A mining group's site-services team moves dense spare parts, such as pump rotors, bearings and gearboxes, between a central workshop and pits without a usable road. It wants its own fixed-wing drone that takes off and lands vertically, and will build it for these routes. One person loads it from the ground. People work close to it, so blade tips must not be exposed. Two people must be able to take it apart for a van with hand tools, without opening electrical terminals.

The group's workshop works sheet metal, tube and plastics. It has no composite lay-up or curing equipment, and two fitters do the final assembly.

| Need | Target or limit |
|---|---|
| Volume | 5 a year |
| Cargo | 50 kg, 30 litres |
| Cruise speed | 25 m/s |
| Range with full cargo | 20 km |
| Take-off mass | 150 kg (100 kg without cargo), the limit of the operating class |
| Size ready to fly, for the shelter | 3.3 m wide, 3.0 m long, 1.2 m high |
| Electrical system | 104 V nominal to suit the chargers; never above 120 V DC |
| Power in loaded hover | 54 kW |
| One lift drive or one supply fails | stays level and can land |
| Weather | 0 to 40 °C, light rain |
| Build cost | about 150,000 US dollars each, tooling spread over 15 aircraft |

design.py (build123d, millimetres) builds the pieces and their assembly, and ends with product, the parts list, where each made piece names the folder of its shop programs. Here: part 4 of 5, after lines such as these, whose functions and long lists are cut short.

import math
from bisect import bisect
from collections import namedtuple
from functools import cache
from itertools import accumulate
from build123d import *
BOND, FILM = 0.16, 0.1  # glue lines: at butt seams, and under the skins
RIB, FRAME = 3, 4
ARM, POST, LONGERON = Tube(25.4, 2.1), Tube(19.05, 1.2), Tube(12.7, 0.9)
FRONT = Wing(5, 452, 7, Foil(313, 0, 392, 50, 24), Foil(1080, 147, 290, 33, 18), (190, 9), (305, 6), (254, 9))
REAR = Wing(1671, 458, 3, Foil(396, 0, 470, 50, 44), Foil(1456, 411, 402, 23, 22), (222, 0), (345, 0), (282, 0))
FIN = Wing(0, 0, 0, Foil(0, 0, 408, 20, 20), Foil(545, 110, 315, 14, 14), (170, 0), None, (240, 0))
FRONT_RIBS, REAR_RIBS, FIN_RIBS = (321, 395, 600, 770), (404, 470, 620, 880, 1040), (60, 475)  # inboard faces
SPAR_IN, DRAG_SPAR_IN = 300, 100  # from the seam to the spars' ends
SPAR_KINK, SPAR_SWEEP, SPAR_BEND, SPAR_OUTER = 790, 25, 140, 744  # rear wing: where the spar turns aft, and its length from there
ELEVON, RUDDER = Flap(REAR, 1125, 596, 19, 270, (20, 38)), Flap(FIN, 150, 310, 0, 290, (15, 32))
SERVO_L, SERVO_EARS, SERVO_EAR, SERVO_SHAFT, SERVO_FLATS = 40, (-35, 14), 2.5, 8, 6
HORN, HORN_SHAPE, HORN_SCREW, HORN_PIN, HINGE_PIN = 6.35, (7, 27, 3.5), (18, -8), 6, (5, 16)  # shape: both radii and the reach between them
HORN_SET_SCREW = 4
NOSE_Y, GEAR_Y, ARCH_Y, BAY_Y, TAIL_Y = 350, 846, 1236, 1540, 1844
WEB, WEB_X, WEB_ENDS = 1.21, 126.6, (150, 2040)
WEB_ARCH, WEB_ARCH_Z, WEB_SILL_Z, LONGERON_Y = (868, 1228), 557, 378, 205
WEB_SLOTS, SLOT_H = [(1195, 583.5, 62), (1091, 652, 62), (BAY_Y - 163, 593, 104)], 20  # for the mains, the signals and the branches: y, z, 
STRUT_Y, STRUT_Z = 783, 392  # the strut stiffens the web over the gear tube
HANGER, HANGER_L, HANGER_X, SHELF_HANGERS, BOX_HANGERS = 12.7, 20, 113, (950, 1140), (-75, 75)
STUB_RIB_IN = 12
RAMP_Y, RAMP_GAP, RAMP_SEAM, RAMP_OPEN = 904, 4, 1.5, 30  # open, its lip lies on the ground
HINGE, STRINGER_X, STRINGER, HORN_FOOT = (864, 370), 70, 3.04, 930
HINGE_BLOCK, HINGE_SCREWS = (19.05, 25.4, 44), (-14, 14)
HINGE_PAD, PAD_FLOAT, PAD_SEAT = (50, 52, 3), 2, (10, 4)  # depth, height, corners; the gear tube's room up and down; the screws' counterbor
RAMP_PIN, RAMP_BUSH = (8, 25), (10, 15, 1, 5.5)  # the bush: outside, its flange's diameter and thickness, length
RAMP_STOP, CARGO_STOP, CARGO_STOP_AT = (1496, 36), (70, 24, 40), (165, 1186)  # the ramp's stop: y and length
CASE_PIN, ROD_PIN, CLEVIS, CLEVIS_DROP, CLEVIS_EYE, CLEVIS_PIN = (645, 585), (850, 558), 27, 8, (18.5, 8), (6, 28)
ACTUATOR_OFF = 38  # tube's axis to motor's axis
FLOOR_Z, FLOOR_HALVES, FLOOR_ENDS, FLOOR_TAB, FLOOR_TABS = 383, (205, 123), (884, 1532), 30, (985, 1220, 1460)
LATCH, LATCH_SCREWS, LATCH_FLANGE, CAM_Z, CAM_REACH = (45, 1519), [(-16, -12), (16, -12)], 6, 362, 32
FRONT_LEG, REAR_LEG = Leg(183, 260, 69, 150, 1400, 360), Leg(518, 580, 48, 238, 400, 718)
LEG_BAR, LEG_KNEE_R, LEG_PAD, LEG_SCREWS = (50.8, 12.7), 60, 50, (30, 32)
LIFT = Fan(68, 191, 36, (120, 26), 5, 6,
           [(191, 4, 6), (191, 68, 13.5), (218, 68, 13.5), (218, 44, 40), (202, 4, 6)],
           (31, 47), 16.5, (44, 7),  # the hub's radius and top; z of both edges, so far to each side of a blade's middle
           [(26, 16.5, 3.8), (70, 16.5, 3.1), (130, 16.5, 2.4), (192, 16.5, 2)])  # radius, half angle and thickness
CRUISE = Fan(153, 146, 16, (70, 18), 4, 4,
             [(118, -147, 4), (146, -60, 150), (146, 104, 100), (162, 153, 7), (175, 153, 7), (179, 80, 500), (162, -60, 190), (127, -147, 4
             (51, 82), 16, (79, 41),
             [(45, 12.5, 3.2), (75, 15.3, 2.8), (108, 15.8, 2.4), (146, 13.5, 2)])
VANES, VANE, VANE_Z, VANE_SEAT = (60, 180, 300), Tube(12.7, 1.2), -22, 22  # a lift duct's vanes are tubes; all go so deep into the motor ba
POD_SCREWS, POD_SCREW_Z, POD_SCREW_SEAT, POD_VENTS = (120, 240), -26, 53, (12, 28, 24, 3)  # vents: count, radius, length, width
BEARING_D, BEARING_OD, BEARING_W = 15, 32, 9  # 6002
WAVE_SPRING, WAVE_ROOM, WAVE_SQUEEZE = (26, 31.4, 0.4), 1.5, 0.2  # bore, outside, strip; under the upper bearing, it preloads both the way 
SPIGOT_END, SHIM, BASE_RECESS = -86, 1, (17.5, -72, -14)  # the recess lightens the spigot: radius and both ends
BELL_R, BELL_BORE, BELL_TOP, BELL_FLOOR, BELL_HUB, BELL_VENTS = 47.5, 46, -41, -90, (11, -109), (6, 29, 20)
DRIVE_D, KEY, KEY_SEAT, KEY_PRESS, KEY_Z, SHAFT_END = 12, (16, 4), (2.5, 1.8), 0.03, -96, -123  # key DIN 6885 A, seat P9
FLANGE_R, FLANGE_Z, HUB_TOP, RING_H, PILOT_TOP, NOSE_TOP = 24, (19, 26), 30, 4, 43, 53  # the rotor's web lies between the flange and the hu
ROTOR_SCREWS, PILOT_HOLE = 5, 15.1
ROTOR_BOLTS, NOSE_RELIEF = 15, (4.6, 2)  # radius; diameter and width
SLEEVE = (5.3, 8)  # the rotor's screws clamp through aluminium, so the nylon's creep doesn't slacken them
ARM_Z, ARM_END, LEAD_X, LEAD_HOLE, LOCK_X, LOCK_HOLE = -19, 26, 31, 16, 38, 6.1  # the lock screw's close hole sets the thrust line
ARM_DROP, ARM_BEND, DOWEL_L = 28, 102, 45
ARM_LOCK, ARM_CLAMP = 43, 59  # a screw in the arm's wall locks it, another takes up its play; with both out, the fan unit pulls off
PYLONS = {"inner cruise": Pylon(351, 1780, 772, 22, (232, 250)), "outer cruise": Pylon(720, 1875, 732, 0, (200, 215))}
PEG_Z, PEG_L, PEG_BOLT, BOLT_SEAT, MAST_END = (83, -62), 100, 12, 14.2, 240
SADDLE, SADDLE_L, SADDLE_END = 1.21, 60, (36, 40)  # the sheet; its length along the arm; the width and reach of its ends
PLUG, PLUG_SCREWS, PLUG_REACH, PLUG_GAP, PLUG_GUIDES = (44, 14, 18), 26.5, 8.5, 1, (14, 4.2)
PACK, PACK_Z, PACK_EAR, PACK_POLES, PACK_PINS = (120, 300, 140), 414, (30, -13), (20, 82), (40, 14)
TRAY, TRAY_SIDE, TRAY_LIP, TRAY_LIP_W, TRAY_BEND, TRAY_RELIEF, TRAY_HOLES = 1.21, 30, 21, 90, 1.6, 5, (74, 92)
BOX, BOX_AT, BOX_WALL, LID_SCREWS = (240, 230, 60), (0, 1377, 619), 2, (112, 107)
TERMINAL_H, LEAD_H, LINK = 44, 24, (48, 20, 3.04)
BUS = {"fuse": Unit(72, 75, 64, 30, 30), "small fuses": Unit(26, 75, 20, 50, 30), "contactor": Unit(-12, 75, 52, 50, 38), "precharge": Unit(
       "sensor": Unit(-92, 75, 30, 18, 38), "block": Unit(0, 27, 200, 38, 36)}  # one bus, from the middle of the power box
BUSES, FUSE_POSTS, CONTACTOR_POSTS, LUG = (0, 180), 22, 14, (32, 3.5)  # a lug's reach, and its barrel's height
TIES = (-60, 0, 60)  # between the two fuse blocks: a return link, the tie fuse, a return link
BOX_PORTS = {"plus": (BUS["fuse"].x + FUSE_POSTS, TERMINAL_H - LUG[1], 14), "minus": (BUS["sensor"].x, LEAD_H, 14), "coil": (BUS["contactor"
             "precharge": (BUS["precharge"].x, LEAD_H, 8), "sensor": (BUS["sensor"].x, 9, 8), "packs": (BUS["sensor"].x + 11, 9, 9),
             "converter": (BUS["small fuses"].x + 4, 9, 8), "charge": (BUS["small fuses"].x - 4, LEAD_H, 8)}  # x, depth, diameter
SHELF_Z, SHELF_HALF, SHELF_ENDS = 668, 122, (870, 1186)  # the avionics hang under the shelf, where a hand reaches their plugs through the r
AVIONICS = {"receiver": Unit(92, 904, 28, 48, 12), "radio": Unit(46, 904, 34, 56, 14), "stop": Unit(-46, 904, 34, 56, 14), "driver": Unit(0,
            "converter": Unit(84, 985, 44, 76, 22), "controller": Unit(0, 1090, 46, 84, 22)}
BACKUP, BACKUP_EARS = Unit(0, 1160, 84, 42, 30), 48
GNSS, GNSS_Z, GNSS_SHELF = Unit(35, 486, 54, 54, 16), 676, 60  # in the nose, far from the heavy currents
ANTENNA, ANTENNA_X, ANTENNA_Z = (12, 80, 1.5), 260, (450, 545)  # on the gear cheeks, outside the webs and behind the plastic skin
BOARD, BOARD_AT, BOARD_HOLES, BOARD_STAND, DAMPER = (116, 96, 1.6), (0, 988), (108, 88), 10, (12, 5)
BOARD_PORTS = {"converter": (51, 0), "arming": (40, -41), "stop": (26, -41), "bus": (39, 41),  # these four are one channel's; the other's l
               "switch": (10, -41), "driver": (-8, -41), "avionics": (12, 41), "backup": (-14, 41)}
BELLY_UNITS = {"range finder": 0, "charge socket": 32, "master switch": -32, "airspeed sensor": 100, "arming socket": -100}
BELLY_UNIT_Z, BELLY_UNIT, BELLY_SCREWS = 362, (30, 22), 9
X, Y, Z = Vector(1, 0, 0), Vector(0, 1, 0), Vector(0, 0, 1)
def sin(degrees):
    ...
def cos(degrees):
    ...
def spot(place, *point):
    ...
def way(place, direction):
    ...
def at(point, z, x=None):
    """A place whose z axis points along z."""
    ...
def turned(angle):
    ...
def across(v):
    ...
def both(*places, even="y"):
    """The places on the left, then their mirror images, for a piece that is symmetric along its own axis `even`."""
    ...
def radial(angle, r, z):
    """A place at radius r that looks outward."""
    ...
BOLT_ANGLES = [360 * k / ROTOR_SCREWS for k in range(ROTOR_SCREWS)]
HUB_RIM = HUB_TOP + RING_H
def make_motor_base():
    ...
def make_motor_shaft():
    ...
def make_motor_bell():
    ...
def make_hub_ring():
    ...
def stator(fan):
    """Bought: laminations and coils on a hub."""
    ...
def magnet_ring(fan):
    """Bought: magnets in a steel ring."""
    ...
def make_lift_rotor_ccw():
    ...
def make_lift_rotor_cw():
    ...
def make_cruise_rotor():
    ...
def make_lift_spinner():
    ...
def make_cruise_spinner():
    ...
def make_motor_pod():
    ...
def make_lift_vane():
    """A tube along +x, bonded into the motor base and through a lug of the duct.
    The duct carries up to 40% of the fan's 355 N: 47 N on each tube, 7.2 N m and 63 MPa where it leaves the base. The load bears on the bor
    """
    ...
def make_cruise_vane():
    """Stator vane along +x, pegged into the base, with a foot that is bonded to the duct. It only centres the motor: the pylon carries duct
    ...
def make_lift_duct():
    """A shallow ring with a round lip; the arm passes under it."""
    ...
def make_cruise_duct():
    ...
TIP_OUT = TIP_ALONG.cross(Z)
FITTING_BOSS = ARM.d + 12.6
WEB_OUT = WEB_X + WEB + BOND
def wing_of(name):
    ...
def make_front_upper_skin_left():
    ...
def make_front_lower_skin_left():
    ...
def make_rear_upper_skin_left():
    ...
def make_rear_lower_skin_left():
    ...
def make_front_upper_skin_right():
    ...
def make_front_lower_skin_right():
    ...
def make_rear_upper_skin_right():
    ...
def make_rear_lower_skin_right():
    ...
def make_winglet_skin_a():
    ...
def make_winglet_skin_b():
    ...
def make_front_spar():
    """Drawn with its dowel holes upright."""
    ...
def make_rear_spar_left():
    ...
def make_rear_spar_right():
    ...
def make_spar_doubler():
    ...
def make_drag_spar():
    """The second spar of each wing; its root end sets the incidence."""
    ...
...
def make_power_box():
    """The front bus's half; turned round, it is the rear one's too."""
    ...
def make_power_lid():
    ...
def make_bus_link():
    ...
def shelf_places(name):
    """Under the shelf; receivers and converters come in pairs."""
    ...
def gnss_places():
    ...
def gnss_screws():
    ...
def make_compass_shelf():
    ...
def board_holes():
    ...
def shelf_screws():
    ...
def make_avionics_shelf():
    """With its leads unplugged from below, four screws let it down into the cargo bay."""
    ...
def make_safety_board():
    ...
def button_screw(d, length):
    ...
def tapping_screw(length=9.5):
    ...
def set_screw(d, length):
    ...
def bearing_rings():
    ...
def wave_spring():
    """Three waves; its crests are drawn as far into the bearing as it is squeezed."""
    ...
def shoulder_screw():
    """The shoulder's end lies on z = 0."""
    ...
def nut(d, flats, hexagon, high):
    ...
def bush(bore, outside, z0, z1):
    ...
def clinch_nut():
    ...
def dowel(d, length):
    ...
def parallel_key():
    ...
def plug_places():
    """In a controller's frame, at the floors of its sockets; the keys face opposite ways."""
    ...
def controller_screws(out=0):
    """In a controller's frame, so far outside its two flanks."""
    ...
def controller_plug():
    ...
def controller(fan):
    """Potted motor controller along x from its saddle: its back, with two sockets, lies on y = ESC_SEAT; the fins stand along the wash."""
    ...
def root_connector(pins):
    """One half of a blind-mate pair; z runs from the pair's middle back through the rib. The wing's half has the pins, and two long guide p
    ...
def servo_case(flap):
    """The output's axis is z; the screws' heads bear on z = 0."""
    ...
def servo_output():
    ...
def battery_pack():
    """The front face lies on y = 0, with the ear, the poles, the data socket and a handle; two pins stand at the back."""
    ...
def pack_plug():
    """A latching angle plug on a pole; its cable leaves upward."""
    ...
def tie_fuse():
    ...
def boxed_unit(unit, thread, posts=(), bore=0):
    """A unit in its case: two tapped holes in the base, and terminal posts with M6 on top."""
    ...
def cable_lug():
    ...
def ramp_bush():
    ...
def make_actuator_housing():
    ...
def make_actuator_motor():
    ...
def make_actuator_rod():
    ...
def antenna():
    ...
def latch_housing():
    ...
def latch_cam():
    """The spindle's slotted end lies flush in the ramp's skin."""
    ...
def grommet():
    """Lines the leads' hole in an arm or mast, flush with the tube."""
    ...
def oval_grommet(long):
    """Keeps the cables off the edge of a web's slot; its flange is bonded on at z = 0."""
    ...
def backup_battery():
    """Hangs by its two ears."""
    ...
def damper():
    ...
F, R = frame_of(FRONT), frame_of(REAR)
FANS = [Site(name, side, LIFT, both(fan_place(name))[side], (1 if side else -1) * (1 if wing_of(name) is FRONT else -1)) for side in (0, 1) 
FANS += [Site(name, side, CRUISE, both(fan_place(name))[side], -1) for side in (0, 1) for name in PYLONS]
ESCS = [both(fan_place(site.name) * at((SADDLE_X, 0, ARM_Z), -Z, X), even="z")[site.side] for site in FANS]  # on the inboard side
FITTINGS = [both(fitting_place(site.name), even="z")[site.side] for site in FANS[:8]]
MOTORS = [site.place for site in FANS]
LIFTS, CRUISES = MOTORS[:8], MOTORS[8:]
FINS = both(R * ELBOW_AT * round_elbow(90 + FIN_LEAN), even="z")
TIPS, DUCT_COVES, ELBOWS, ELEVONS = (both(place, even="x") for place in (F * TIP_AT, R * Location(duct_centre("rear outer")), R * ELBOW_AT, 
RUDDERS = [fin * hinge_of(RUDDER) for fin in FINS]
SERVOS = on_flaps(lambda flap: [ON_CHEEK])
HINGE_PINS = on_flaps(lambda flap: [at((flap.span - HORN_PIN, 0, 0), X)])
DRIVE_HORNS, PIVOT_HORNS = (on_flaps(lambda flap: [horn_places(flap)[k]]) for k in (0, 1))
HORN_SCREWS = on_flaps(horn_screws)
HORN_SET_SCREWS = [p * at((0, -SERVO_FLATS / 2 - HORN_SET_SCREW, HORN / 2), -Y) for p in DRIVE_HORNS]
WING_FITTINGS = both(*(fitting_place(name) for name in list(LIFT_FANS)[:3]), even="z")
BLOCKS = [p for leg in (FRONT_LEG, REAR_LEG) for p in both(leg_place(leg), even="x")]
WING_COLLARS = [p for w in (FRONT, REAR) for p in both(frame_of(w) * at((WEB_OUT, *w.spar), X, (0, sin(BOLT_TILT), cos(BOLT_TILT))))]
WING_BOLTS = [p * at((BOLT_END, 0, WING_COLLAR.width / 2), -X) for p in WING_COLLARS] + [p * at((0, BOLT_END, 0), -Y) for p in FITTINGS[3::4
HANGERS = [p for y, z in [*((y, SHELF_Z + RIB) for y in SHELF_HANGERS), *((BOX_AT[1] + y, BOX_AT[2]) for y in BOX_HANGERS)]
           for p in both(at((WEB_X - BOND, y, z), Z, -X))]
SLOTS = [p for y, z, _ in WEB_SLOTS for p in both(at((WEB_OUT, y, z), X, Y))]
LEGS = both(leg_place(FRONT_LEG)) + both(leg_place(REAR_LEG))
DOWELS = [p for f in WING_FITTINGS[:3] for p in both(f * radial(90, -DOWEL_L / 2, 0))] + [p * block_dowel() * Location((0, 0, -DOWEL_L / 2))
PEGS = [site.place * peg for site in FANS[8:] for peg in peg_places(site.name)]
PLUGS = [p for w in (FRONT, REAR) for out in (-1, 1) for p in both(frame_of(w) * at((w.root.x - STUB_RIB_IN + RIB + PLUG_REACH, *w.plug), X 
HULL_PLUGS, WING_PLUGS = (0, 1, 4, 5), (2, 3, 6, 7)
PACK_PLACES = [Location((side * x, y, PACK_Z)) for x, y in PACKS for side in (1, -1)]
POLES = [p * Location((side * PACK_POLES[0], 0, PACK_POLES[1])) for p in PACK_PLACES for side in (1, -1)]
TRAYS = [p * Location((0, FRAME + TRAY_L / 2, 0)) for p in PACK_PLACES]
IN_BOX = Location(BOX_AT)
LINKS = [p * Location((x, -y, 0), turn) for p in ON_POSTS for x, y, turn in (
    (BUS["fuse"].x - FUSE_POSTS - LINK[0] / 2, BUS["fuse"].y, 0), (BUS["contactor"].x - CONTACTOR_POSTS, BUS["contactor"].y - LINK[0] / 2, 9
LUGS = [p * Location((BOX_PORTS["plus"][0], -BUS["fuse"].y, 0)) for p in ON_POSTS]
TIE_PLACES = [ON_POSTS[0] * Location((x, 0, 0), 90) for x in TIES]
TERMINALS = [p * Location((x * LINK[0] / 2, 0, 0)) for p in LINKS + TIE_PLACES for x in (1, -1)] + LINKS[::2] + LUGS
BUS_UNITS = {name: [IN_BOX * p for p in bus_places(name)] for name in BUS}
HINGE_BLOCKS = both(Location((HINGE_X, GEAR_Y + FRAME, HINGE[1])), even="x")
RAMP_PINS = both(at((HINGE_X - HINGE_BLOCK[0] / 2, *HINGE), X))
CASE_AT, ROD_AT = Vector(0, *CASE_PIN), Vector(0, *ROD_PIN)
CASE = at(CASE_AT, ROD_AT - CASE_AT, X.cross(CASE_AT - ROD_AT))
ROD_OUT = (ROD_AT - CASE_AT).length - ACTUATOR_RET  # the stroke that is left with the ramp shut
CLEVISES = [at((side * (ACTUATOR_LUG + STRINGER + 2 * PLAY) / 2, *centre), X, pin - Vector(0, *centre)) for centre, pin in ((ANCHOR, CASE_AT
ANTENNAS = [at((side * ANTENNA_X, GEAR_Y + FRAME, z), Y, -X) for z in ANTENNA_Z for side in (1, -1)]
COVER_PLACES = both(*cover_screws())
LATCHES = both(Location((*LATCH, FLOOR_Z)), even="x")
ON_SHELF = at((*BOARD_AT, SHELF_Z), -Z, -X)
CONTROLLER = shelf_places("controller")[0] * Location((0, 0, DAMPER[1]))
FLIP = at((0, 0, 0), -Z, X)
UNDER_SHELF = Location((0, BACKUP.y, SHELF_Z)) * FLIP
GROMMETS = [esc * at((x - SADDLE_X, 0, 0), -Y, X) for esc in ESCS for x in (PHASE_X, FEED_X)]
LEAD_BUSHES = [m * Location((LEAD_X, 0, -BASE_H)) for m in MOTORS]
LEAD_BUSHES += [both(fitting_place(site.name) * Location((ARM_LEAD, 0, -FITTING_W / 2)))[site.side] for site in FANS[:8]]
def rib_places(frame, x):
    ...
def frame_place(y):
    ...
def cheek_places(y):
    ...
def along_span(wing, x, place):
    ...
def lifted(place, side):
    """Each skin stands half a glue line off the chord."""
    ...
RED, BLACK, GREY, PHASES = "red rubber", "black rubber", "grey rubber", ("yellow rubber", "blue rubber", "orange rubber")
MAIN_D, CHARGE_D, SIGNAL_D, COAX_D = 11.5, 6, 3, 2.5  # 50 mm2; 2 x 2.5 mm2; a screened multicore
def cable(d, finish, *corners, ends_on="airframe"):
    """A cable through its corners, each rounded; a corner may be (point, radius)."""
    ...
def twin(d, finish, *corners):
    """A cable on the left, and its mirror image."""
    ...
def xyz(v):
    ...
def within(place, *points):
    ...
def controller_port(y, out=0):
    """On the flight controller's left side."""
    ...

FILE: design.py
def avionics_leads():
    """They leave the board and the units downward, and run under the shelf at several heights."""
    side = AVIONICS["controller"].width / 2

    def from_board(name, z, hand=-1, beside=0):
        """hand: the side of the aircraft, for a port of either channel."""
        x, y = BOARD_PORTS[name]
        pad = spot(ON_SHELF, -hand * x, y, BOARD_STAND + BOARD[2]) + X * beside
        return [pad, (pad.X, pad.Y, z)]

    def from_unit(name, z, x=0, y=0, hand=1):
        unit = BACKUP if name == "backup" else AVIONICS[name]
        face = SHELF_Z - unit.height - DAMPER[1] * (name == "controller")
        return [(hand * (unit.x + x), unit.y + y, height) for height in (face, z)]

    def into_box(bus, port, unit, d=SIGNAL_D):
        """To a unit's side: straight into the box's front, or over its roof and down its back."""
        x, drop, _ = BOX_PORTS[port]
        outside, end = within(IN_BOX * turned(BUSES[bus]), (x, -BOX[1] / 2 - 4 * d, -BOX_WALL - drop), (x, -BUS[unit].y - BUS[unit].length / 2, -BOX_WALL - drop))
        over = max(BOX_AT[2] + 9, end.Z + 6.5 * d)
        return [(end.X, ARCH_Y - 30, over), (end.X, outside.Y, over), outside, end] if bus else [(end.X, 1160, end.Z), end]

    def to_belly(x, z):
        """Down the back of the gear frame, ahead of the crank tube."""
        return [(x, GEAR_Y + FRAME + 6, height) for height in (z, BELLY_UNIT_Z + 14)]
    gnss, connector = Vector(GNSS.x, GNSS.y + GNSS.length / 2, GNSS_Z + RIB + 8), Vector(ANTENNA_X, GEAR_Y + FRAME + 3, ANTENNA[1] / 2 - 3)
    gearbox = within(CASE, *((-0.9 * ACTUATOR_OFF, 0, z) for z in (-30, -6)))
    leads = [*twin(SIGNAL_D, GREY, controller_port(-39), controller_port(-39, 111 - side), (111, 950, 642), *from_unit("receiver", 642, 6, 14)[::-1]),
             *twin(SIGNAL_D, GREY, controller_port(-32), controller_port(-32, 118 - side), (118, 900, 648), (90, GEAR_Y, 665), gnss + Y * 60, gnss),
             *twin(4, RED, *from_board("converter", 630, 1), *from_unit("converter", 630, 0, 3)[::-1]),
             *twin(COAX_D, BLACK, (106, 892, 662), (228, 892, 650), connector + Z * (ANTENNA_Z[1] + 25), connector + Z * ANTENNA_Z[1]),
             *twin(COAX_D, BLACK, *from_unit("radio", 636, 10, -6), (225, 905, 636), connector + Vector(0, 14, ANTENNA_Z[1]),
                   connector + Z * (ANTENNA_Z[0] + 14), connector + Z * ANTENNA_Z[0]),
             cable(5, RED, *from_board("avionics", 622), *from_unit("controller", 622, -12, -22)[::-1]),
             cable(4, RED, *from_board("backup", 622), *from_unit("backup", 622, 14)[::-1]),
             cable(4, RED, *from_board("driver", 636), *from_unit("driver", 636, 8, 10)[::-1]),
             cable(4, GREY, *from_board("switch", 624), *to_belly(BELLY_UNITS["master switch"], 624)),
             cable(4, BLACK, (0, AVIONICS["driver"].y - AVIONICS["driver"].length / 2, 662), (0, gearbox[0].Y, 668), *gearbox, ends_on="actuator case")]
    for name, x, z in (("radio", 6, 612), ("driver", 0, 628), ("stop", -6, 612)):
        leads.append(cable(SIGNAL_D, GREY, *from_unit("controller", z, x, -36), *from_unit(name, z, 0, -14)[::-1]))
    leads.append(cable(SIGNAL_D, GREY, controller_port(-24), controller_port(-24, 60 - side), (60, 1030, 604), *to_belly(108, 604)))
    for k, finish in enumerate((GREY, BLACK)):  # the range finder
        x, y, z = -19 - 4 * k, GEAR_Y + FRAME + 6, BELLY_UNIT_Z + 14
        leads.append(cable(SIGNAL_D, finish, *from_unit("controller", 596, x + 4, -4), (x, y, 596), (x, y, z + 50), (x + 21, y, z + 16), (x + 21, y, z)))
    for bus, hand in enumerate((-1, 1)):
        leads += [cable(SIGNAL_D, RED, *from_board("bus", 626, hand, -2.5 * hand), *into_box(bus, "coil", "contactor")),
                  cable(SIGNAL_D, GREY, *from_board("bus", 626, hand, 2.5 * hand), *into_box(bus, "precharge", "precharge")),
                  cable(SIGNAL_D, GREY, *from_board("stop", 632 - 13 * bus, hand), *from_unit("stop", 632 - 13 * bus, -6 * bus, 18 - 12 * bus)[::-1]),
                  cable(SIGNAL_D, RED, *from_board("arming", 606, hand), *to_belly(BELLY_UNITS["arming socket"] + 4 * hand, 606)),
                  cable(SIGNAL_D, GREY, *(Vector(hand * p.X, p.Y, p.Z) for p in (controller_port(32), controller_port(32, 70 - side))), *into_box(bus, "sensor", "sensor")),
                  cable(4, "orange rubber", *from_unit("converter", 612, 0, 26, -hand), *into_box(bus, "converter", "small fuses", 4))]
        x, z = BELLY_UNITS["charge socket"] + 4 * hand, 593 + 8 * bus
        leads.append(cable(CHARGE_D, "orange rubber", *to_belly(x, z)[::-1], (x, 1070, z), *into_box(bus, "charge", "small fuses", CHARGE_D)))
    return leads


# ---------------------------------------------------------------- joins and order of assembly

SIDES = ("left", "right")
JOINS = []


def one(name, k=0):
    return f"{name}-{k + 1}"


def some(name, k, count):
    """The k-th set of so many copies."""
    return [one(name, k * count + i) for i in range(count)]


def put(copies, come=None, travel=0, glue=(), press=(), weld=()):
    """A step of the order, and the joins that it makes. come: a direction, or a list of moves from its place outward."""
    copies = [copies] if isinstance(copies, str) else copies
    for how, others in (("glue", glue), ("press", press), ("weld", weld)):
        JOINS.extend([copies[0], other, how] for other in others)
    if isinstance(come, list):
        return {"put": copies, "path": [xyz(move) for move in come]}
    return {"put": copies} if come is None else {"put": copies, "from": xyz(come), "travel": travel}


def group(steps, come, travel=0, **joins):
    """Steps that are done aside, then the step that brings the group in; the joins are its first copy's."""
    name = steps[0].get("put", [steps[0].get("group")])[0].lstrip("@").replace("-", " ") + " set"
    first = next(s["put"][0] for s in steps if "put" in s)
    return [{"group": name, "steps": steps}, put(first, come, travel, **joins) | {"put": ["@" + name]}]


def rotor_of(i):
    site = FANS[i]
    alike = [s for s in FANS[:i] if (s.fan, s.hand) == (site.fan, site.hand)]
    return one("Cruise rotor" if site.fan is CRUISE else "Lift rotor CCW" if site.hand > 0 else "Lift rotor CW", len(alike))


def of_fan(i, name):
    return one(f"{'Lift' if i < 8 else 'Cruise'} {name}", i % 8)


def motor_steps(i):
    """A motor in its pod and duct. Each bearing is pressed by the ring that is tight; retaining compound holds the stator and the lower inner ring."""
    place, base, shaft, bell = MOTORS[i], one("Motor base", i), one("Motor shaft", i), one("Motor bell", i)
    up, outward = way(place, Z), lambda angle: way(place * radial(angle, 0, 0), Z)
    vanes, outers, inners = some("Lift vane" if i < 8 else "Cruise vane", i % 8, 3), some("Bearing outer ring", i, 2), some("Bearing inner ring", i, 2)
    duct = of_fan(i, "duct")  # bonded on a jig that centres it on the shaft
    if i < 8:
        ducting = [put(duct, up, 100), *(put(vane, outward(angle), 190, glue=[base, duct]) for vane, angle in zip(vanes, VANES))]
    else:
        ducting = [*(put(vane, outward(angle), 30, glue=[base]) for vane, angle in zip(vanes, VANES)), put(duct, -up, 300, glue=vanes)]
    return [put(base), put(one("Lead bush", i), -up, 60, glue=[base]), put([outers[1], inners[1]], -up, 15, press=[base]),
            put(of_fan(i, "stator"), -up, 95, glue=[base]), put(one("Wave spring", i), up, 15),
            *group([put(shaft), put([inners[0], outers[0]], -up, 130, press=[shaft])], up, 130, glue=inners[1:]), put(one("Shim", i), -up, 40),
            put(one("Key", i), outward(0), 10, press=[shaft]),
            *group([put(bell), put(of_fan(i, "magnet ring"), up, 45, glue=[bell])], -up, 90), put(one("Shaft nut", i), -up, 20),
            put(one("Motor pod", i), -up, 130), *(put(screw, outward(angle), 10) for screw, angle in zip(some("Pod screw", i, 2), POD_SCREWS)), *ducting]


def rotor_steps(i):
    """The lock screw goes into its hole in the arm and the controller into its saddle; then the rotor is screwed to the flange.

    It is run and trimmed to G6.3 with M4 screws in hub ring and bell, before its spinner and its pod go on for good.
    """
    up, inboard, spinner_, site = way(MOTORS[i], Z), way(ESCS[i], Y), of_fan(i, "spinner"), FANS[i]
    tube_, inward = one(f"{site.name.capitalize()} arm", site.side) if i < 8 else one("Mast", i - 8), -way(MOTORS[i], X)
    screws = [put(some("Controller screw", 2 * i + k, 2), way(ESCS[i], Z) * side, 130) for k, side in enumerate((1, -1))]
    return [put(one("Arm lock screw", i), up, 70, glue=[one("Motor base", i)]),
            put(one("Saddle", i), [inboard * -54, up * 200], glue=[tube_]),
            *group([put(of_fan(i, "controller")), put(some("Controller plug", i, 2), -inboard, 15)], [inboard * 27 + inward * 4, up * (-130 if i < 8 else 200)]), *screws,
            put(rotor_of(i), up, 160), put(some("Rotor sleeve", i, ROTOR_SCREWS), up, 150), put(one("Hub ring", i), up, 140), put(some("Rotor screw", i, ROTOR_SCREWS), up, 155),
            *group([put(spinner_), put(one("Spinner insert", i), -up, 15, press=[spinner_])], up, 130)]  # the insert is set hot


def rotor_body(i):
    return [*(one(name, i) for name in ("Motor shaft", "Motor bell", "Shim", "Key", "Shaft nut", "Hub ring", "Spinner insert")), of_fan(i, "magnet ring"), of_fan(i, "spinner"),
            *some("Bearing inner ring", i, 2), rotor_of(i), *some("Rotor sleeve", i, ROTOR_SCREWS), *some("Rotor screw", i, ROTOR_SCREWS)]


def lined(tube_, i):
    return [put(tube_), *(put(one("Grommet", k), -way(GROMMETS[k], Z), 15, glue=[tube_]) for k in (2 * i, 2 * i + 1))]


def bushed(fitting_, i):
    k = len(FANS) + i
    return put(one("Lead bush", k), -way(LEAD_BUSHES[k], Z), 10, glue=[fitting_])


def lift_unit(i):
    """A front fan slides onto its arm; a rear fan comes with its arm and rotor.

    The feed's three cores hang out of the fitting, and are drawn through the arm before it goes in; their contacts then clip into the plug.
    """
    site = FANS[i]
    arm_, down, ahead = one(f"{site.name.capitalize()} arm", site.side), way(fitting_place(site.name), X), way(site.place, X)
    screws = [put(one(name, i), -way(FITTINGS[i], Y), 60) for name in ("Fitting lock screw", "Fitting clamp screw")]
    if wing_of(site.name) is FRONT:
        return [*group(lined(arm_, i), down, 100), *screws, *group(motor_steps(i), -ahead, 220, glue=[arm_]), *rotor_steps(i)]
    return [*group([*motor_steps(i), *group(lined(arm_, i), ahead, 215, glue=[one("Motor base", i)]), *rotor_steps(i)], down, 150), *screws]


def cruise_unit(i, bracket_):
    site, k = FANS[i], i - 8
    down, mast, pegs = way(site.place, X), one("Mast", k), some("Peg", k, 2)
    pylon_ = one(f"{site.name.split()[0].capitalize()} pylon {SIDES[site.side]}")
    unit = [*motor_steps(i), *group(lined(mast, i), down, 170, glue=[one("Motor base", i)]),
            put(pylon_, down, 120, glue=[mast, of_fan(i, "duct")]), *rotor_steps(i)]
    return [*(put(peg, -down, 110, glue=[bracket_]) for peg in pegs), *group(unit, -down, 130),
            put(some("Pylon bolt", k, 2), way(site.place, Y), 50), put(some("Pylon nut", k, 2), -way(site.place, Y), 20)]


def fitted_rib(rib_, plug):
    """A rib with its root connector."""
    half = one("Root connector", HULL_PLUGS.index(plug)) if plug in HULL_PLUGS else one("Root plug", WING_PLUGS.index(plug))
    return [put(rib_), put(half, way(PLUGS[plug], Z), 30), put(some("Connector screw", plug, 2), -way(PLUGS[plug], Z), 12)]


def flap_steps(k, cove_, surface):
    """Servo, pin and horns go in from the notch, and the surface onto the horns."""
    kind, along = "Elevon" if k < 2 else "Rudder", way(SERVOS[k], Z)
    return [put(cove_), put([one(f"{kind} servo", k % 2), one(f"{kind} servo output", k % 2)], along, 50), put(some("Servo screw", k, 2), along, 20),
            put(one("Hinge pin", k), -along, 25, glue=[cove_]), put(one("Drive horn", k), along, 10), put(one("Pivot horn", k), -along, 10),
            put(one("Horn set screw", k), way(HORN_SET_SCREWS[k], Z), 25),
            put(surface, way(SERVOS[k], X), 80), put(some("Horn screw", k, 2), way(HORN_SCREWS[2 * k], Z), 25)]


def wing_bolt_step(k):
    return put(one("Wing bolt", k), way(WING_BOLTS[k], Z), 150)


def front_wing(s):
    out, up, hand = X * (1 - 2 * s), way(F, Z), SIDES[s]
    spar, ribs, fittings = one("Front spar", s), [one(f"Front rib {k + 1}", s) for k in range(4)], [one("Arm fitting", 3 * s + k) for k in (0, 1)]
    lower, upper, tip = (one(f"{name} {hand}") for name in ("Front lower skin", "Front upper skin", "Wing tip"))
    pinned = lambda k: [put(fittings[k], out, 500, glue=[spar]), put(one("Spar dowel", 2 * k + s), way(DOWELS[2 * k + s], Z), 50, press=[fittings[k]]),
                        bushed(fittings[k], 4 * s + k)]
    steps = [put(spar), *group(fitted_rib(ribs[0], 2 + s), out, 700, glue=[spar]), put(ribs[1], out, 580, glue=[spar]), *pinned(0),
             put(ribs[2], out, 420, glue=[spar]), put(ribs[3], out, 220, glue=[spar]), *pinned(1),
             put(one("Drag spar", s), -out, 600, glue=ribs), put(tip, way(F, across(TIP_OUT) if s else TIP_OUT), 60),
             put(lower, -up, 80, glue=[*ribs, tip]), put(upper, up, 80, glue=[*ribs, lower, tip]),
             *lift_unit(4 * s), *lift_unit(4 * s + 1)]
    return [*group(steps, out, 320), wing_bolt_step(s)]


def winglet(s):
    up, face = way(FINS[s], X), way(FINS[s], Z)
    post, cove_, cap, a, b = (one(name, s) for name in ("Winglet post", "Rudder cove", "Winglet cap", "Winglet skin A", "Winglet skin B"))
    ribs, elbows = [one(f"Winglet rib {k + 1}", s) for k in (0, 1)], [one(f"Elbow {end} {SIDES[s]}") for end in ("front", "rear")]
    return [put(post, up, 60, glue=elbows[:1]), put(ribs[0], up, 520, glue=[post]), put(ribs[1], up, 100, glue=[post]), put(cap, up, 60, glue=[post]),
            put(b, [-face * 26, up * 650], glue=[*ribs, *elbows, cap]), *group(flap_steps(2 + s, cove_, one("Rudder", s)), face, 40, glue=[b]),
            put(a, [face * 26, up * 650], glue=[*ribs, *elbows, cap, cove_, b])]


def rear_wing(s):
    out, up, hand = X * (1 - 2 * s), way(R, Z), SIDES[s]
    swept = way(R, (out.X * cos(SPAR_SWEEP), sin(SPAR_SWEEP), 0))
    spar, ribs, drag = one(f"Rear spar {hand}"), [one(f"Rear rib {k + 1}", s) for k in range(5)], one("Drag spar", 2 + s)
    fitting_, block, bracket_ = one("Arm fitting", 3 * s + 2), one("Leg block", 2 + s), one("Outer bracket", s)
    lower, upper, cove_, wall, nose, tail = (one(f"{name} {hand}") for name in ("Rear lower skin", "Rear upper skin", "Elevon cove", "Duct cove", "Elbow front", "Elbow rear"))
    steps = [put(spar), put(one("Spar doubler", s), -out, 560, glue=[spar]), put(bracket_, -out, 650, glue=[spar]), put(fitting_, -out, 610, glue=[spar]),
             put(one("Spar dowel", 4 + s), way(DOWELS[4 + s], Z), 50, press=[fitting_]), bushed(fitting_, 4 * s + 2),
             put(ribs[2], -out, 540, glue=[spar]), put(block, -out, 460, glue=[spar]),
             put(one("Spar dowel", 8 + s), up, 50, press=[block]), put(ribs[1], -out, 390, glue=[spar]), *group(fitted_rib(ribs[0], 6 + s), -out, 350, glue=[spar]),
             put(ribs[3], swept, 680, glue=[spar]), put(ribs[4], swept, 500, glue=[spar]), put(drag, -out, 600, glue=[*ribs[:4], bracket_]),
             put(nose, swept, 80, glue=[spar]), put(tail, way(R, Y), 20, glue=[nose]), put(lower, -up, 80, glue=[*ribs, nose, tail]),
             *group(flap_steps(s, cove_, one(f"Elevon {hand}")), up, 60, glue=[lower]), put(wall, up, 60, glue=[lower]),
             put(upper, up, 80, glue=[*ribs, nose, tail, cove_, wall, lower]), *winglet(s), *lift_unit(4 * s + 2), *cruise_unit(9 + 2 * s, bracket_)]
    return [*group(steps, out, 320), wing_bolt_step(2 + s), wing_bolt_step(4 + s)]


def power_box():
    units = [one(name, k) for name in ("Main fuse", "Small fuse block", "Contactor", "Precharge unit", "Current sensor", "Branch fuse block") for k in (0, 1)]
    return [put("Power box-1"), put("Power box-2", Y, 10, glue=["Power box-1"]), put(units, -Z, 70), put(some("Unit screw", 0, 2 * len(units)), Z, 15),
            put([*some("Bus link", 0, 6), *some("Cable lug", 0, 2), "Tie fuse-1"], -Z, 30), put(some("Terminal screw", 0, len(TERMINALS)), -Z, 30)]


def avionics_shelf():
    units = [*some("Radio receiver", 0, 2), "Telemetry radio-1", "Stop receiver-1", "Ramp driver-1", *some("Converter", 0, 2)]
    pads = some("Damper", 0, 4)
    return [put("Avionics shelf-1"), put(units + some("Board spacer", 0, 4), -Z, 10), put(some("Shelf screw", 0, len(shelf_screws())), Z, 12),
            *(put(p, -Z, 40, glue=["Avionics shelf-1"]) for p in pads), put("Flight controller-1", -Z, 40, glue=pads),
            *(put(n, Z, 40, glue=["Avionics shelf-1"]) for n in some("Anchor nut", 0, 2)), put("Backup battery-1", -Z, 40), put(some("Battery screw", 0, 2), -Z, 40),
            put("Safety board-1", -Z, 30), put(some("Board screw", 0, 4), -Z, 30)]


def with_clevis(tube_, k):
    return [put(tube_), *(put(link, out, 150, glue=[tube_]) for link, out in zip(some("Clevis link", k, 2), (X, -X)))]


def pod_frame():
    """Webs, frames and sockets, with all that is screwed to them."""
    frames, webs, trays, outs = [one(f"{name} frame") for name in ("Nose", "Gear", "Arch", "Bay", "Tail")], some("Web", 0, 2), some("Pack tray", 0, 4), (X, -X)
    tray = lambda k, *to: group([put(trays[k]), *(put(c, Y, 10, press=[trays[k]]) for c in some("Clinch nut", k, 2))], Z, 60, glue=to)
    compasses = [put("Compass shelf-1"), put(some("Satellite receiver", 0, 2), Z, 10), put(some("Compass screw", 0, 4), -Z, 12)]
    steps = [put(webs[0]), *(put(frame, -X, 10, glue=webs[:1]) for frame in frames), *group(compasses, -X, 10, glue=webs[:1]),
             *group(with_clevis("Anchor tube-1", 0), -X, 10, glue=webs[:1]), put(webs[1], -X, 10, glue=[*frames, "Compass shelf-1", "Anchor tube-1"]),
             *tray(2, *frames[3:]), *tray(3, *frames[3:])]
    for s, out in enumerate(outs):
        cheeks = [one(f"{name} cheek", s) for name in ("Gear", "Arch", "Bay")]
        outside = [one("Longeron", s), one("Top boom", s), one("Gear strut", s), *cheeks, one("Short grommet", s), one("Short grommet", 2 + s), one("Long grommet", s)]
        steps += [*(put(piece, out, 30, glue=[webs[s]]) for piece in outside), *tray(s, webs[s], *cheeks[1:]),
                  *(put(piece, -out, 10, glue=[webs[s]]) for piece in (*(one("Hanger", 2 * k + s) for k in range(4)), one("Ramp stop", s))),
                  *(put(one("Antenna", 2 * k + s), Y, 10, glue=cheeks[:1]) for k in (0, 1))]
    front, rear = ["Front socket-1", "Front cross tube-1"], ["Rear socket-1", "Rear cross tube-1"]
    steps += [put(t, X, 540, glue=webs) for t in front + rear]
    for s, out in enumerate(outs):
        steps += [put(one("Wing collar", s), out, 200, glue=[front[0], webs[s]]), put(one("Wing collar", 2 + s), out, 280, glue=[rear[0], webs[s]]),
                  put(one("Tail fitting", s), out, 190, glue=rear[:1]), bushed(one("Tail fitting", s), 4 * s + 3),  # its wing bolt lines it up while the glue sets
                  put(one(f"Inner bracket {SIDES[s]}"), out, 200, glue=rear),
                  *group(fitted_rib(one("Front stub rib", s), s), out, 40, glue=front), *group(fitted_rib(one("Rear stub rib", s), 4 + s), out, 40, glue=rear),
                  put(one(f"Cover frame {SIDES[s]}"), Z, 20, glue=[one("Front stub rib", s)])]
    return steps + [*group(power_box(), -Z, 260), put(some("Hanger screw", 1, 4), -Z, 70), put("Power lid-1", -Z, 260), put(some("Lid screw", 0, 4), -Z, 15),
                    *group(avionics_shelf(), -Z, 150), put(some("Hanger screw", 0, 4), -Z, 20),
                    put(["Range finder-1", "Charge socket-1", "Master switch-1", "Arming plug-1", "Airspeed sensor-1"], Y, 20),
                    put(some("Sensor screw", 0, 2 * len(BELLY_UNITS)), -Y, 20)]


def pod_closing():
    """Packs, ramp, front gear, belly and shells."""
    floor, stringers, webs, gear, outs = "Cargo floor-1", some("Stringer", 0, 2), some("Web", 0, 2), "Gear tube-1", (X, -X)
    ramp = [*with_clevis("Crank tube-1", 1), *(put(stringer, out, 15, glue=["Crank tube-1"]) for stringer, out in zip(stringers, outs)),
            put(floor, [Z * 10, Y * 80, Z * 200], glue=stringers), *(put(stop, Z, 10, glue=[floor]) for stop in some("Cargo stop", 0, 2))]
    for s, out in enumerate(outs):
        block = one("Hinge block", s)
        ramp += [put(one("Ramp bush", s), -out, 10, glue=[stringers[s]]), *group([put(block), put(one("Ramp pin", s), out, 30, press=[block])], -out, 10)]
    steps = [put(one("Battery pack", k), [-Y * (PACK_PLACES[k].position.Y - RAMP_Y + 10), -Z * 250]) for k in (2, 3, 0, 1)]
    steps += [put(some("Pack screw", 0, 8), -Y, 20), put(some("Pack plug", 0, 8), -Y, 20), *group(ramp, [-Z * 90, Y * 40, -Z * 200]),
              put(some("Hinge pad", 0, 2), -Y, 20), put(some("Hinge screw", 0, 4), -Y, 70),
              put(["Ramp actuator-1", "Ramp actuator motor-1", "Ramp actuator rod-1"], [Z * 60, -Y * 30, Z * 200]),
              *(put(one("Clevis pin", k), X, 35, press=some("Clevis link", k, 2)) for k in (0, 1)),
              *(put([one("Latch housing", s), one("Latch cam", s)], [-Y * 15, -Z * 70]) for s in (0, 1)), put(some("Latch screw", 0, 4), Z, 20),
              put(gear, X, 350, glue=webs)]
    for s, out in enumerate(outs):
        steps += [put(one("Gear collar", s), out, 90, glue=[gear, webs[s]]), put(one("Leg block", s), out, 60, glue=[gear]),
                  put(one("Spar dowel", 6 + s), way(block_dowel(), Z), 50, press=[one("Leg block", s)])]
    steps += [put("Ramp skin-1", -Z, 90, glue=stringers), put("Front pan-1", -Z, 90, glue=["Gear frame-1", *webs]), put("Rear pan-1", -Z, 90, glue=["Bay frame-1", *webs]),
              put("Front strap-1", Z, 20), put("Rear strap-1", Z, 20)]  # the straps lie in the frames' notches until the shells are bonded on
    for s, out in enumerate(outs):
        front, rear = (one(f"{end} shell {SIDES[s]}") for end in ("Front", "Rear"))
        seam = [webs[s], one("Arch cheek", s)]
        steps += [put(front, out, 420, glue=[*seam, "Nose frame-1", "Gear frame-1", one("Gear cheek", s), one("Front stub rib", s), "Front pan-1", "Front strap-1",
                                             one(f"Cover frame {SIDES[s]}")] + ["Front shell left-1"] * s),
                  put(rear, out, 420, glue=[*seam, "Arch frame-1", one("Bay cheek", s), "Tail frame-1", one("Rear stub rib", s), "Rear pan-1", "Rear strap-1", front]
                      + ["Rear shell left-1"] * s),
                  put(one(f"Stub cover {SIDES[s]}"), Z, 20), *(put(one("Cover screw", k), way(COVER_PLACES[k], Z), 15) for k in range(4 * s, 4 * s + 4))]
    return steps + [put("Pitot tube-1", -Z, 30, press=["Airspeed sensor-1"])]


def leg_steps(k):
    leg = one("Front leg" if k < 2 else "Rear leg", k % 2)
    return [*group([put(leg), put(one("Foot", k), -Z, 10, weld=[leg])], -Z, 30), put(some("Leg screw", k, 4), -Z, 30)]


def assembly_order():
    """Every screw in a metal thread takes medium thread locker."""
    steps = pod_frame() + pod_closing()
    for s in (0, 1):
        steps += lift_unit(4 * s + 3) + cruise_unit(8 + 2 * s, one(f"Inner bracket {SIDES[s]}"))
    return steps + front_wing(0) + front_wing(1) + rear_wing(0) + rear_wing(1) + [step for k in range(4) for step in leg_steps(k)]


if __name__ == "__main__":
    outer_ring, inner_ring = bearing_rings()
    bearings = [m * Location((0, 0, z)) for m in MOTORS for z in (-BEARING_W, SPIGOT_END)]
    lift_stator, cruise_stator, lift_magnets, cruise_magnets = stator(LIFT), stator(CRUISE), magnet_ring(LIFT), magnet_ring(CRUISE)
    lift_esc, cruise_esc, shim, insert = controller(LIFT), controller(CRUISE), bush(BEARING_D, 21, -SHIM, 0), bush(6, 7, -8, 0)
    key, long_dowel, hinge_pin, ramp_pin, clevis_pin = parallel_key(), dowel(6, DOWEL_L), dowel(*HINGE_PIN), dowel(*RAMP_PIN), dowel(*CLEVIS_PIN)
    tapping, spring, sleeve, lead_bush = tapping_screw(), wave_spring(), bush(*SLEEVE, FLANGE_Z[1], HUB_TOP), bush(LEAD_HOLE - 2, LEAD_HOLE - FILM, 0, 2)
    shaft_nut, pylon_nut, clinch, spacer = nut(10, 16, 8.4, 11.4), nut(5, 8, 4.7, 6.2), clinch_nut(), bush(3, 6, 0, BOARD_STAND)
    elevon_servo, rudder_servo, output, pack, pad = servo_case(ELEVON), servo_case(RUDDER), servo_output(), battery_pack(), damper()
    connector, root_plug, esc_plug, pole_plug, strip = root_connector(False), root_connector(True), controller_plug(), pack_plug(), antenna()
    housing, cam, wing_bolt, lug, liner = latch_housing(), latch_cam(), shoulder_screw(), cable_lug(), grommet()
    hinge_bush, (short_liner, long_liner) = ramp_bush(), (oval_grommet(slot[2]) for slot in WEB_SLOTS[1:])
    posts = {"fuse": [(-FUSE_POSTS, 0), (FUSE_POSTS, 0)], "contactor": [(-CONTACTOR_POSTS, 0), (CONTACTOR_POSTS, 0)], "small fuses": [(0, 0)],
             "block": [(BUS["contactor"].x - CONTACTOR_POSTS, 0), *((x, LINK[0] / 2 - BUS["block"].y) for x in TIES)]}
    bus = {name: boxed_unit(unit, 4, posts.get(name, ()), 14 * (name == "sensor")) for name, unit in BUS.items()}
    avionics = {name: boxed_unit(unit, 3 * (name != "controller")) for name, unit in {**AVIONICS, "gnss": GNSS}.items()}
    assembly = Compound(children=[
        *[p * make_web() for p in both(at((WEB_X + WEB / 2, 0, 0), X, Y), even="z")],  # Web
        frame_place(ARCH_Y) * make_arch_frame(),  # Arch frame-1
        frame_place(NOSE_Y) * make_nose_frame(),  # Nose frame-1
        frame_place(GEAR_Y) * make_gear_frame(),  # Gear frame-1
        frame_place(BAY_Y) * make_bay_frame(),  # Bay frame-1
        frame_place(TAIL_Y) * make_tail_frame(),  # Tail frame-1
        *[p * make_gear_cheek() for p in cheek_places(GEAR_Y)],  # Gear cheek
        *[p * make_arch_cheek() for p in cheek_places(ARCH_Y)],  # Arch cheek
        *[p * make_bay_cheek() for p in cheek_places(BAY_Y)],  # Bay cheek
        *[p * make_longeron() for p in both(at((WEB_OUT + LONGERON.d / 2, LONGERON_Y, WEB_ARCH_Z + LONGERON.d / 2), Z, Y))],  # Longeron
        *[p * make_gear_strut() for p in both(at((WEB_OUT + LONGERON.d / 2, STRUT_Y + LONGERON.d / 2, STRUT_Z), Y, Z))],  # Gear strut
        *[p * make_top_boom() for p in both(at(BOOM_FROM, X.cross(BOOM_TO - BOOM_FROM), BOOM_TO - BOOM_FROM))],  # Top boom
        *[p * short_liner for p in SLOTS[:4]],  # Short grommet
        *[p * long_liner for p in SLOTS[4:]],  # Long grommet
        *[p * make_hanger() for p in HANGERS],  # Hanger
        *[p * at((WEB_X - BOND - HANGER_X, 0, -(RIB if k < 4 else BOX_WALL)), -Z) * button_screw(4, 10) for k, p in enumerate(HANGERS)],  # Hanger screw
        *[p * make_wing_collar() for p in WING_COLLARS],  # Wing collar
        Location((0, *GEAR_TUBE), (-REAR.incidence, 0, 0)) * make_gear_tube(),  # Gear tube-1
        *[p * make_gear_collar() for p in both(at((WEB_OUT, *GEAR_TUBE), X, Z))],  # Gear collar
        F * Location((0, *FRONT.spar)) * make_front_socket(),  # Front socket-1
        R * Location((0, *REAR.spar)) * make_rear_socket(),  # Rear socket-1
        F * Location((0, *FRONT.drag_spar)) * make_front_cross_tube(),  # Front cross tube-1
        R * Location((0, *REAR.drag_spar)) * make_rear_cross_tube(),  # Rear cross tube-1
        *[p * make_front_stub_rib() for p in rib_places(F, FRONT.root.x - STUB_RIB_IN)],  # Front stub rib
        *[p * make_rear_stub_rib() for p in rib_places(R, REAR.root.x - STUB_RIB_IN)],  # Rear stub rib
        Location((BOND / 2, 0, 0)) * make_front_shell_left(),  # Front shell left-1
        Location((-BOND / 2, 0, 0)) * make_front_shell_right(),  # Front shell right-1
        Location((BOND / 2, 0, 0)) * make_rear_shell_left(),  # Rear shell left-1
        Location((-BOND / 2, 0, 0)) * make_rear_shell_right(),  # Rear shell right-1
        Location() * make_front_strap(),  # Front strap-1
        Location() * make_rear_strap(),  # Rear strap-1
        Location() * make_stub_cover_left(),  # Stub cover left-1
        Location() * make_stub_cover_right(),  # Stub cover right-1
        Location() * make_cover_frame_left(),  # Cover frame left-1
        Location() * make_cover_frame_right(),  # Cover frame right-1
        *[p * tapping for p in COVER_PLACES],  # Cover screw
        Location() * make_front_pan(),  # Front pan-1
        Location() * make_rear_pan(),  # Rear pan-1
        Location() * make_ramp_skin(),  # Ramp skin-1
        *[p * make_stringer() for p in both(at((STRINGER_X, *HINGE), X, Y), even="z")],  # Stringer
        Location((0, 0, FLOOR_Z)) * make_cargo_floor(),  # Cargo floor-1
        *[p * make_hinge_block() for p in HINGE_BLOCKS],  # Hinge block
        *[p * at((0, -FRAME - PAD_SEAT[1], z), -Y) * button_screw(5, 20) for p in HINGE_BLOCKS for z in HINGE_SCREWS],  # Hinge screw
        *[p * ramp_pin for p in RAMP_PINS],  # Ramp pin
        *[p * hinge_bush for p in both(at((STRINGER_X - STRINGER / 2, *HINGE), X))],  # Ramp bush
        *[p * make_hinge_pad() for p in both(Location((HINGE_X, GEAR_Y, HINGE[1])), even="x")],  # Hinge pad
        *[p * make_ramp_stop() for p in both(at((WEB_X - BOND - LONGERON.d / 2, RAMP_STOP[0], FLOOR_Z + FRAME + LONGERON.d / 2), Z, Y))],  # Ramp stop
        *[p * make_cargo_stop() for p in both(Location((*CARGO_STOP_AT, FLOOR_Z + FRAME)), even="x")],  # Cargo stop
        Location((0, *ANCHOR)) * make_anchor_tube(),  # Anchor tube-1
        Location((0, *CRANK)) * make_crank_tube(),  # Crank tube-1

        *[p * make_clevis_link() for p in CLEVISES],  # Clevis link
        *[at(p - X * CLEVIS_PIN[1] / 2, X) * clevis_pin for p in (CASE_AT, ROD_AT)],  # Clevis pin
        CASE * make_actuator_housing(),  # Ramp actuator-1
        CASE * make_actuator_motor(),  # Ramp actuator motor-1
        CASE * Location((0, 0, ROD_OUT)) * make_actuator_rod(),  # Ramp actuator rod-1
        *[p * housing for p in LATCHES],  # Latch housing
        *[p * cam for p in LATCHES],  # Latch cam
        *[p * Location((*s, FRAME)) * button_screw(4, 10) for p in LATCHES for s in LATCH_SCREWS],  # Latch screw

        lifted(F, 1) * make_front_upper_skin_left(),  # Front upper skin left-1
        lifted(F, 1) * make_front_upper_skin_right(),  # Front upper skin right-1
        lifted(F, -1) * make_front_lower_skin_left(),  # Front lower skin left-1
        lifted(F, -1) * make_front_lower_skin_right(),  # Front lower skin right-1
        lifted(R, 1) * make_rear_upper_skin_left(),  # Rear upper skin left-1
        lifted(R, 1) * make_rear_upper_skin_right(),  # Rear upper skin right-1
        lifted(R, -1) * make_rear_lower_skin_left(),  # Rear lower skin left-1
        lifted(R, -1) * make_rear_lower_skin_right(),  # Rear lower skin right-1
        *[p * make_front_spar() for p in both(F * Location((0, *FRONT.spar), (-ARM_DROP, 0, 0)))],  # Front spar
        R * Location((0, *REAR.spar)) * make_rear_spar_left(),  # Rear spar left-1
        R * Location((0, *REAR.spar)) * make_rear_spar_right(),  # Rear spar right-1
        *[p * make_spar_doubler() for p in along_span(REAR, 0, REAR.spar)],  # Spar doubler
        *[p * make_drag_spar() for w in (FRONT, REAR) for p in along_span(w, w.root.x - DRAG_SPAR_IN, w.drag_spar)],  # Drag spar
        *[p * make_front_rib_1() for p in rib_places(F, FRONT_RIBS[0])],  # Front rib 1
        *[p * make_front_rib_2() for p in rib_places(F, FRONT_RIBS[1])],  # Front rib 2
        *[p * make_front_rib_3() for p in rib_places(F, FRONT_RIBS[2])],  # Front rib 3
        *[p * make_front_rib_4() for p in rib_places(F, FRONT_RIBS[3])],  # Front rib 4
        *[p * make_rear_rib_1() for p in rib_places(R, REAR_RIBS[0])],  # Rear rib 1
        *[p * make_rear_rib_2() for p in rib_places(R, REAR_RIBS[1])],  # Rear rib 2
        *[p * make_rear_rib_3() for p in rib_places(R, REAR_RIBS[2])],  # Rear rib 3
        *[p * make_rear_rib_4() for p in rib_places(R, REAR_RIBS[3])],  # Rear rib 4
        *[p * make_rear_rib_5() for p in rib_places(R, REAR_RIBS[4])],  # Rear rib 5
        *[p * wing_bolt for p in WING_BOLTS],  # Wing bolt
        TIPS[0] * make_wing_tip_left(),  # Wing tip left-1
        TIPS[1] * make_wing_tip_right(),  # Wing tip right-1
        ELBOWS[0] * make_elbow_front_left(),  # Elbow front left-1
        ELBOWS[1] * make_elbow_front_right(),  # Elbow front right-1
        ELBOWS[0] * make_elbow_rear_left(),  # Elbow rear left-1
        ELBOWS[1] * make_elbow_rear_right(),  # Elbow rear right-1
        *[lifted(p, 1) * make_winglet_skin_a() for p in FINS],  # Winglet skin A
        *[lifted(p, -1) * make_winglet_skin_b() for p in FINS],  # Winglet skin B
        *[p * Location((0, *FIN.spar)) * make_winglet_post() for p in FINS],  # Winglet post
        *[p * make_winglet_rib_1() for p in rib_places(FINS[0], FIN_RIBS[0])],  # Winglet rib 1
        *[p * make_winglet_rib_2() for p in rib_places(FINS[0], FIN_RIBS[1])],  # Winglet rib 2
        *[p * make_winglet_cap() for p in FINS],  # Winglet cap
        ELEVONS[0] * make_elevon_left(),  # Elevon left-1
        ELEVONS[1] * make_elevon_right(),  # Elevon right-1
        DUCT_COVES[0] * make_duct_cove_left(),  # Duct cove left-1
        DUCT_COVES[1] * make_duct_cove_right(),  # Duct cove right-1
        ELEVONS[0] * make_elevon_cove_left(),  # Elevon cove left-1
        ELEVONS[1] * make_elevon_cove_right(),  # Elevon cove right-1
        *[p * make_rudder() for p in RUDDERS],  # Rudder
        *[p * make_rudder_cove() for p in RUDDERS],  # Rudder cove
        *[p * elevon_servo for p in SERVOS[:2]],  # Elevon servo
        *[p * output for p in SERVOS[:2]],  # Elevon servo output
        *[p * rudder_servo for p in SERVOS[2:]],  # Rudder servo
        *[p * output for p in SERVOS[2:]],  # Rudder servo output
        *[p * Location((x, 0, 0)) * tapping for p in SERVOS for x in SERVO_EARS],  # Servo screw
        *[p * hinge_pin for p in HINGE_PINS],  # Hinge pin
        *[p * make_drive_horn() for p in DRIVE_HORNS],  # Drive horn
        *[p * make_pivot_horn() for p in PIVOT_HORNS],  # Pivot horn
        *[p * button_screw(3, 12) for p in HORN_SCREWS],  # Horn screw
        *[p * set_screw(3, HORN_SET_SCREW) for p in HORN_SET_SCREWS],  # Horn set screw

        *[p * make_leg_block() for p in BLOCKS],  # Leg block
        *[p * make_front_leg() for p in LEGS[:2]],  # Front leg
        *[p * make_rear_leg() for p in LEGS[2:]],  # Rear leg
        *[p * make_foot() for leg in (FRONT_LEG, REAR_LEG) for p in both(Location((leg.foot, leg_place(leg).position.Y, 0)))],  # Foot
        *[p * at((x * LEG_SCREWS[0] / 2, y * LEG_SCREWS[1] / 2, -LEG_BAR[1]), -Z) * button_screw(6, 25) for p in LEGS for x in (1, -1) for y in (1, -1)],  # Leg screw

        *[p * make_arm_fitting() for p in WING_FITTINGS],  # Arm fitting
        *[p * make_tail_fitting() for p in both(fitting_place("rear inner"), even="z")],  # Tail fitting
        *[p * long_dowel for p in DOWELS],  # Spar dowel
        *[p * at((ARM_LOCK, -FITTING_BOSS / 2, 0), -Y) * button_screw(6, 8) for p in FITTINGS],  # Fitting lock screw
        *[p * at((ARM_CLAMP, -ARM.d / 2 - 6, 0), -Y) * set_screw(6, 6) for p in FITTINGS],  # Fitting clamp screw
        *[p * make_front_inner_arm() for p in LIFTS[0::4]],  # Front inner arm
        *[p * make_front_outer_arm() for p in LIFTS[1::4]],  # Front outer arm
        *[p * make_rear_outer_arm() for p in LIFTS[2::4]],  # Rear outer arm
        *[p * make_rear_inner_arm() for p in LIFTS[3::4]],  # Rear inner arm
        *[p * make_mast() for p in CRUISES],  # Mast
        *[p * liner for p in GROMMETS],  # Grommet
        *[p * lead_bush for p in LEAD_BUSHES],  # Lead bush
        CRUISES[0] * make_inner_pylon_left(),  # Inner pylon left-1
        CRUISES[1] * make_outer_pylon_left(),  # Outer pylon left-1
        CRUISES[2] * make_inner_pylon_right(),  # Inner pylon right-1
        CRUISES[3] * make_outer_pylon_right(),  # Outer pylon right-1
        R * make_inner_bracket_left(),  # Inner bracket left-1
        R * make_inner_bracket_right(),  # Inner bracket right-1
        *[R * Location((x, 0, 0)) * make_outer_bracket() for x in (0, -2 * PYLONS["outer cruise"].x)],  # Outer bracket
        *[p * make_peg() for p in PEGS],  # Peg
        *[p * Location((PEG_BOLT, 0, BOLT_SEAT)) * button_screw(5, 35) for p in PEGS],  # Pylon bolt
        *[p * at((PEG_BOLT, 0, -BOLT_SEAT), -Z) * pylon_nut for p in PEGS],  # Pylon nut

        *[p * make_motor_base() for p in MOTORS],  # Motor base
        *[p * outer_ring for p in bearings],  # Bearing outer ring
        *[p * inner_ring for p in bearings],  # Bearing inner ring
        *[p * Location((0, 0, -BEARING_W - WAVE_ROOM)) * spring for p in MOTORS],  # Wave spring
        *[p * make_motor_shaft() for p in MOTORS],  # Motor shaft
        *[p * lift_stator for p in LIFTS],  # Lift stator
        *[p * cruise_stator for p in CRUISES],  # Cruise stator
        *[p * lift_magnets for p in LIFTS],  # Lift magnet ring
        *[p * cruise_magnets for p in CRUISES],  # Cruise magnet ring
        *[p * make_motor_bell() for p in MOTORS],  # Motor bell
        *[p * Location((0, 0, SPIGOT_END)) * shim for p in MOTORS],  # Shim
        *[p * radial(0, DRIVE_D / 2 - KEY_SEAT[0], KEY_Z) * key for p in MOTORS],  # Key
        *[p * at((0, 0, BELL_HUB[1]), -Z) * shaft_nut for p in MOTORS],  # Shaft nut
        *[p * Location((LOCK_X, 0, 0)) * set_screw(6, 8) for p in MOTORS],  # Arm lock screw
        *[p * turned(a) * Location((0, 0, VANE_Z)) * make_lift_vane() for p in LIFTS for a in VANES],  # Lift vane
        *[p * turned(a) * make_cruise_vane() for p in CRUISES for a in VANES],  # Cruise vane
        *[p * make_motor_pod() for p in MOTORS],  # Motor pod
        *[p * radial(a, POD_SCREW_SEAT, POD_SCREW_Z) * button_screw(3, 8) for p in MOTORS for a in POD_SCREWS],  # Pod screw
        *[p * make_lift_duct() for p in LIFTS],  # Lift duct
        *[p * make_cruise_duct() for p in CRUISES],  # Cruise duct
        *[s.place * make_lift_rotor_ccw() for s in FANS[:8] if s.hand > 0],  # Lift rotor CCW
        *[s.place * make_lift_rotor_cw() for s in FANS[:8] if s.hand < 0],  # Lift rotor CW
        *[p * make_cruise_rotor() for p in CRUISES],  # Cruise rotor
        *[p * Location((0, 0, HUB_TOP)) * make_hub_ring() for p in MOTORS],  # Hub ring
        *[p * turned(a) * Location((ROTOR_BOLTS, 0)) * sleeve for p in MOTORS for a in BOLT_ANGLES],  # Rotor sleeve
        *[p * turned(a) * Location((ROTOR_BOLTS, 0, HUB_RIM)) * button_screw(5, 16) for p in MOTORS for a in BOLT_ANGLES],  # Rotor screw
        *[p * make_lift_spinner() for p in LIFTS],  # Lift spinner
        *[p * make_cruise_spinner() for p in CRUISES],  # Cruise spinner
        *[p * at((0, 0, PILOT_TOP), -Z) * insert for p in MOTORS],  # Spinner insert

        *[p * lift_esc for p in ESCS[:8]],  # Lift controller
        *[p * cruise_esc for p in ESCS[8:]],  # Cruise controller
        *[p * q * esc_plug for p in ESCS for q in plug_places()],  # Controller plug
        *[p * make_saddle() for p in ESCS],  # Saddle
        *[p * q * button_screw(3, 6) for p in ESCS for q in controller_screws(SADDLE)],  # Controller screw
        *[PLUGS[k] * connector for k in HULL_PLUGS],  # Root connector
        *[PLUGS[k] * root_plug for k in WING_PLUGS],  # Root plug
        *[p * at((x, 0, PLUG_REACH), -Z) * button_screw(3, 8) for p in PLUGS for x in (-PLUG_SCREWS, PLUG_SCREWS)],  # Connector screw
        *[p * make_pack_tray() for p in TRAYS],  # Pack tray
        *[p * at((x * PACK_EAR[0], FRAME + TRAY, PACK_EAR[1]), Y) * clinch for p in PACK_PLACES for x in (1, -1)],  # Clinch nut
        *[p * pack for p in PACK_PLACES],  # Battery pack
        *[p * pole_plug for p in POLES],  # Pack plug
        *[p * at((x * PACK_EAR[0], -3, PACK_EAR[1]), -Y) * button_screw(5, 12) for p in PACK_PLACES for x in (1, -1)],  # Pack screw
        *[IN_BOX * turned(angle) * make_power_box() for angle in BUSES],  # Power box
        IN_BOX * Location((0, 0, -BOX[2] - BOX_WALL)) * make_power_lid(),  # Power lid-1
        *[IN_BOX * at((x * LID_SCREWS[0], y * LID_SCREWS[1], -BOX[2] - BOX_WALL), -Z) * tapping for x in (1, -1) for y in (1, -1)],  # Lid screw
        *[p * bus["fuse"] for p in BUS_UNITS["fuse"]],  # Main fuse
        *[p * bus["small fuses"] for p in BUS_UNITS["small fuses"]],  # Small fuse block
        *[p * bus["contactor"] for p in BUS_UNITS["contactor"]],  # Contactor
        *[p * bus["precharge"] for p in BUS_UNITS["precharge"]],  # Precharge unit
        *[p * bus["sensor"] for p in BUS_UNITS["sensor"]],  # Current sensor
        *[p * bus["block"] for p in BUS_UNITS["block"]],  # Branch fuse block
        *[p * at((*s, -BOX_WALL), -Z) * button_screw(4, 8) for name in BUS for p in BUS_UNITS[name] for s in unit_screws(BUS[name])],  # Unit screw
        *[p * make_bus_link() for p in LINKS + TIE_PLACES[::2]],  # Bus link
        TIE_PLACES[1] * tie_fuse(),  # Tie fuse-1
        *[p * lug for p in LUGS],  # Cable lug
        *[p * FLIP * button_screw(6, 12) for p in TERMINALS],  # Terminal screw
        Location((0, 0, SHELF_Z)) * make_avionics_shelf(),  # Avionics shelf-1
        Location((0, 0, GNSS_Z)) * make_compass_shelf(),  # Compass shelf-1
        *[p * avionics["gnss"] for p in gnss_places()],  # Satellite receiver
        *[at(p - Z * RIB, -Z) * button_screw(3, 8) for p in gnss_screws()],  # Compass screw
        *[p * strip for p in ANTENNAS],  # Antenna
        *[p * avionics["receiver"] for p in shelf_places("receiver")],  # Radio receiver
        *[p * avionics["radio"] for p in shelf_places("radio")],  # Telemetry radio
        *[p * avionics["stop"] for p in shelf_places("stop")],  # Stop receiver
        *[p * avionics["driver"] for p in shelf_places("driver")],  # Ramp driver
        UNDER_SHELF * backup_battery(),  # Backup battery-1
        *[UNDER_SHELF * Location((x, 0, RIB)) * button_screw(3, 10) for x in (-BACKUP_EARS, BACKUP_EARS)],  # Battery screw
        *[Location((x, BACKUP.y, SHELF_Z + RIB)) * nut(3, 5.5, 2.4, 2.4) for x in (-BACKUP_EARS, BACKUP_EARS)],  # Anchor nut
        *[p * avionics["converter"] for p in shelf_places("converter")],  # Converter
        CONTROLLER * avionics["controller"],  # Flight controller-1
        *[CONTROLLER * Location((x * 15, y * 33, -DAMPER[1])) * pad for x in (1, -1) for y in (1, -1)],  # Damper
        ON_SHELF * Location((0, 0, BOARD_STAND)) * make_safety_board(),  # Safety board-1
        *[ON_SHELF * Location((x, y, 0)) * spacer for x, y in board_holes()],  # Board spacer
        *[ON_SHELF * Location((x, y, BOARD_STAND + BOARD[2])) * button_screw(3, 6) for x, y in board_holes()],  # Board screw
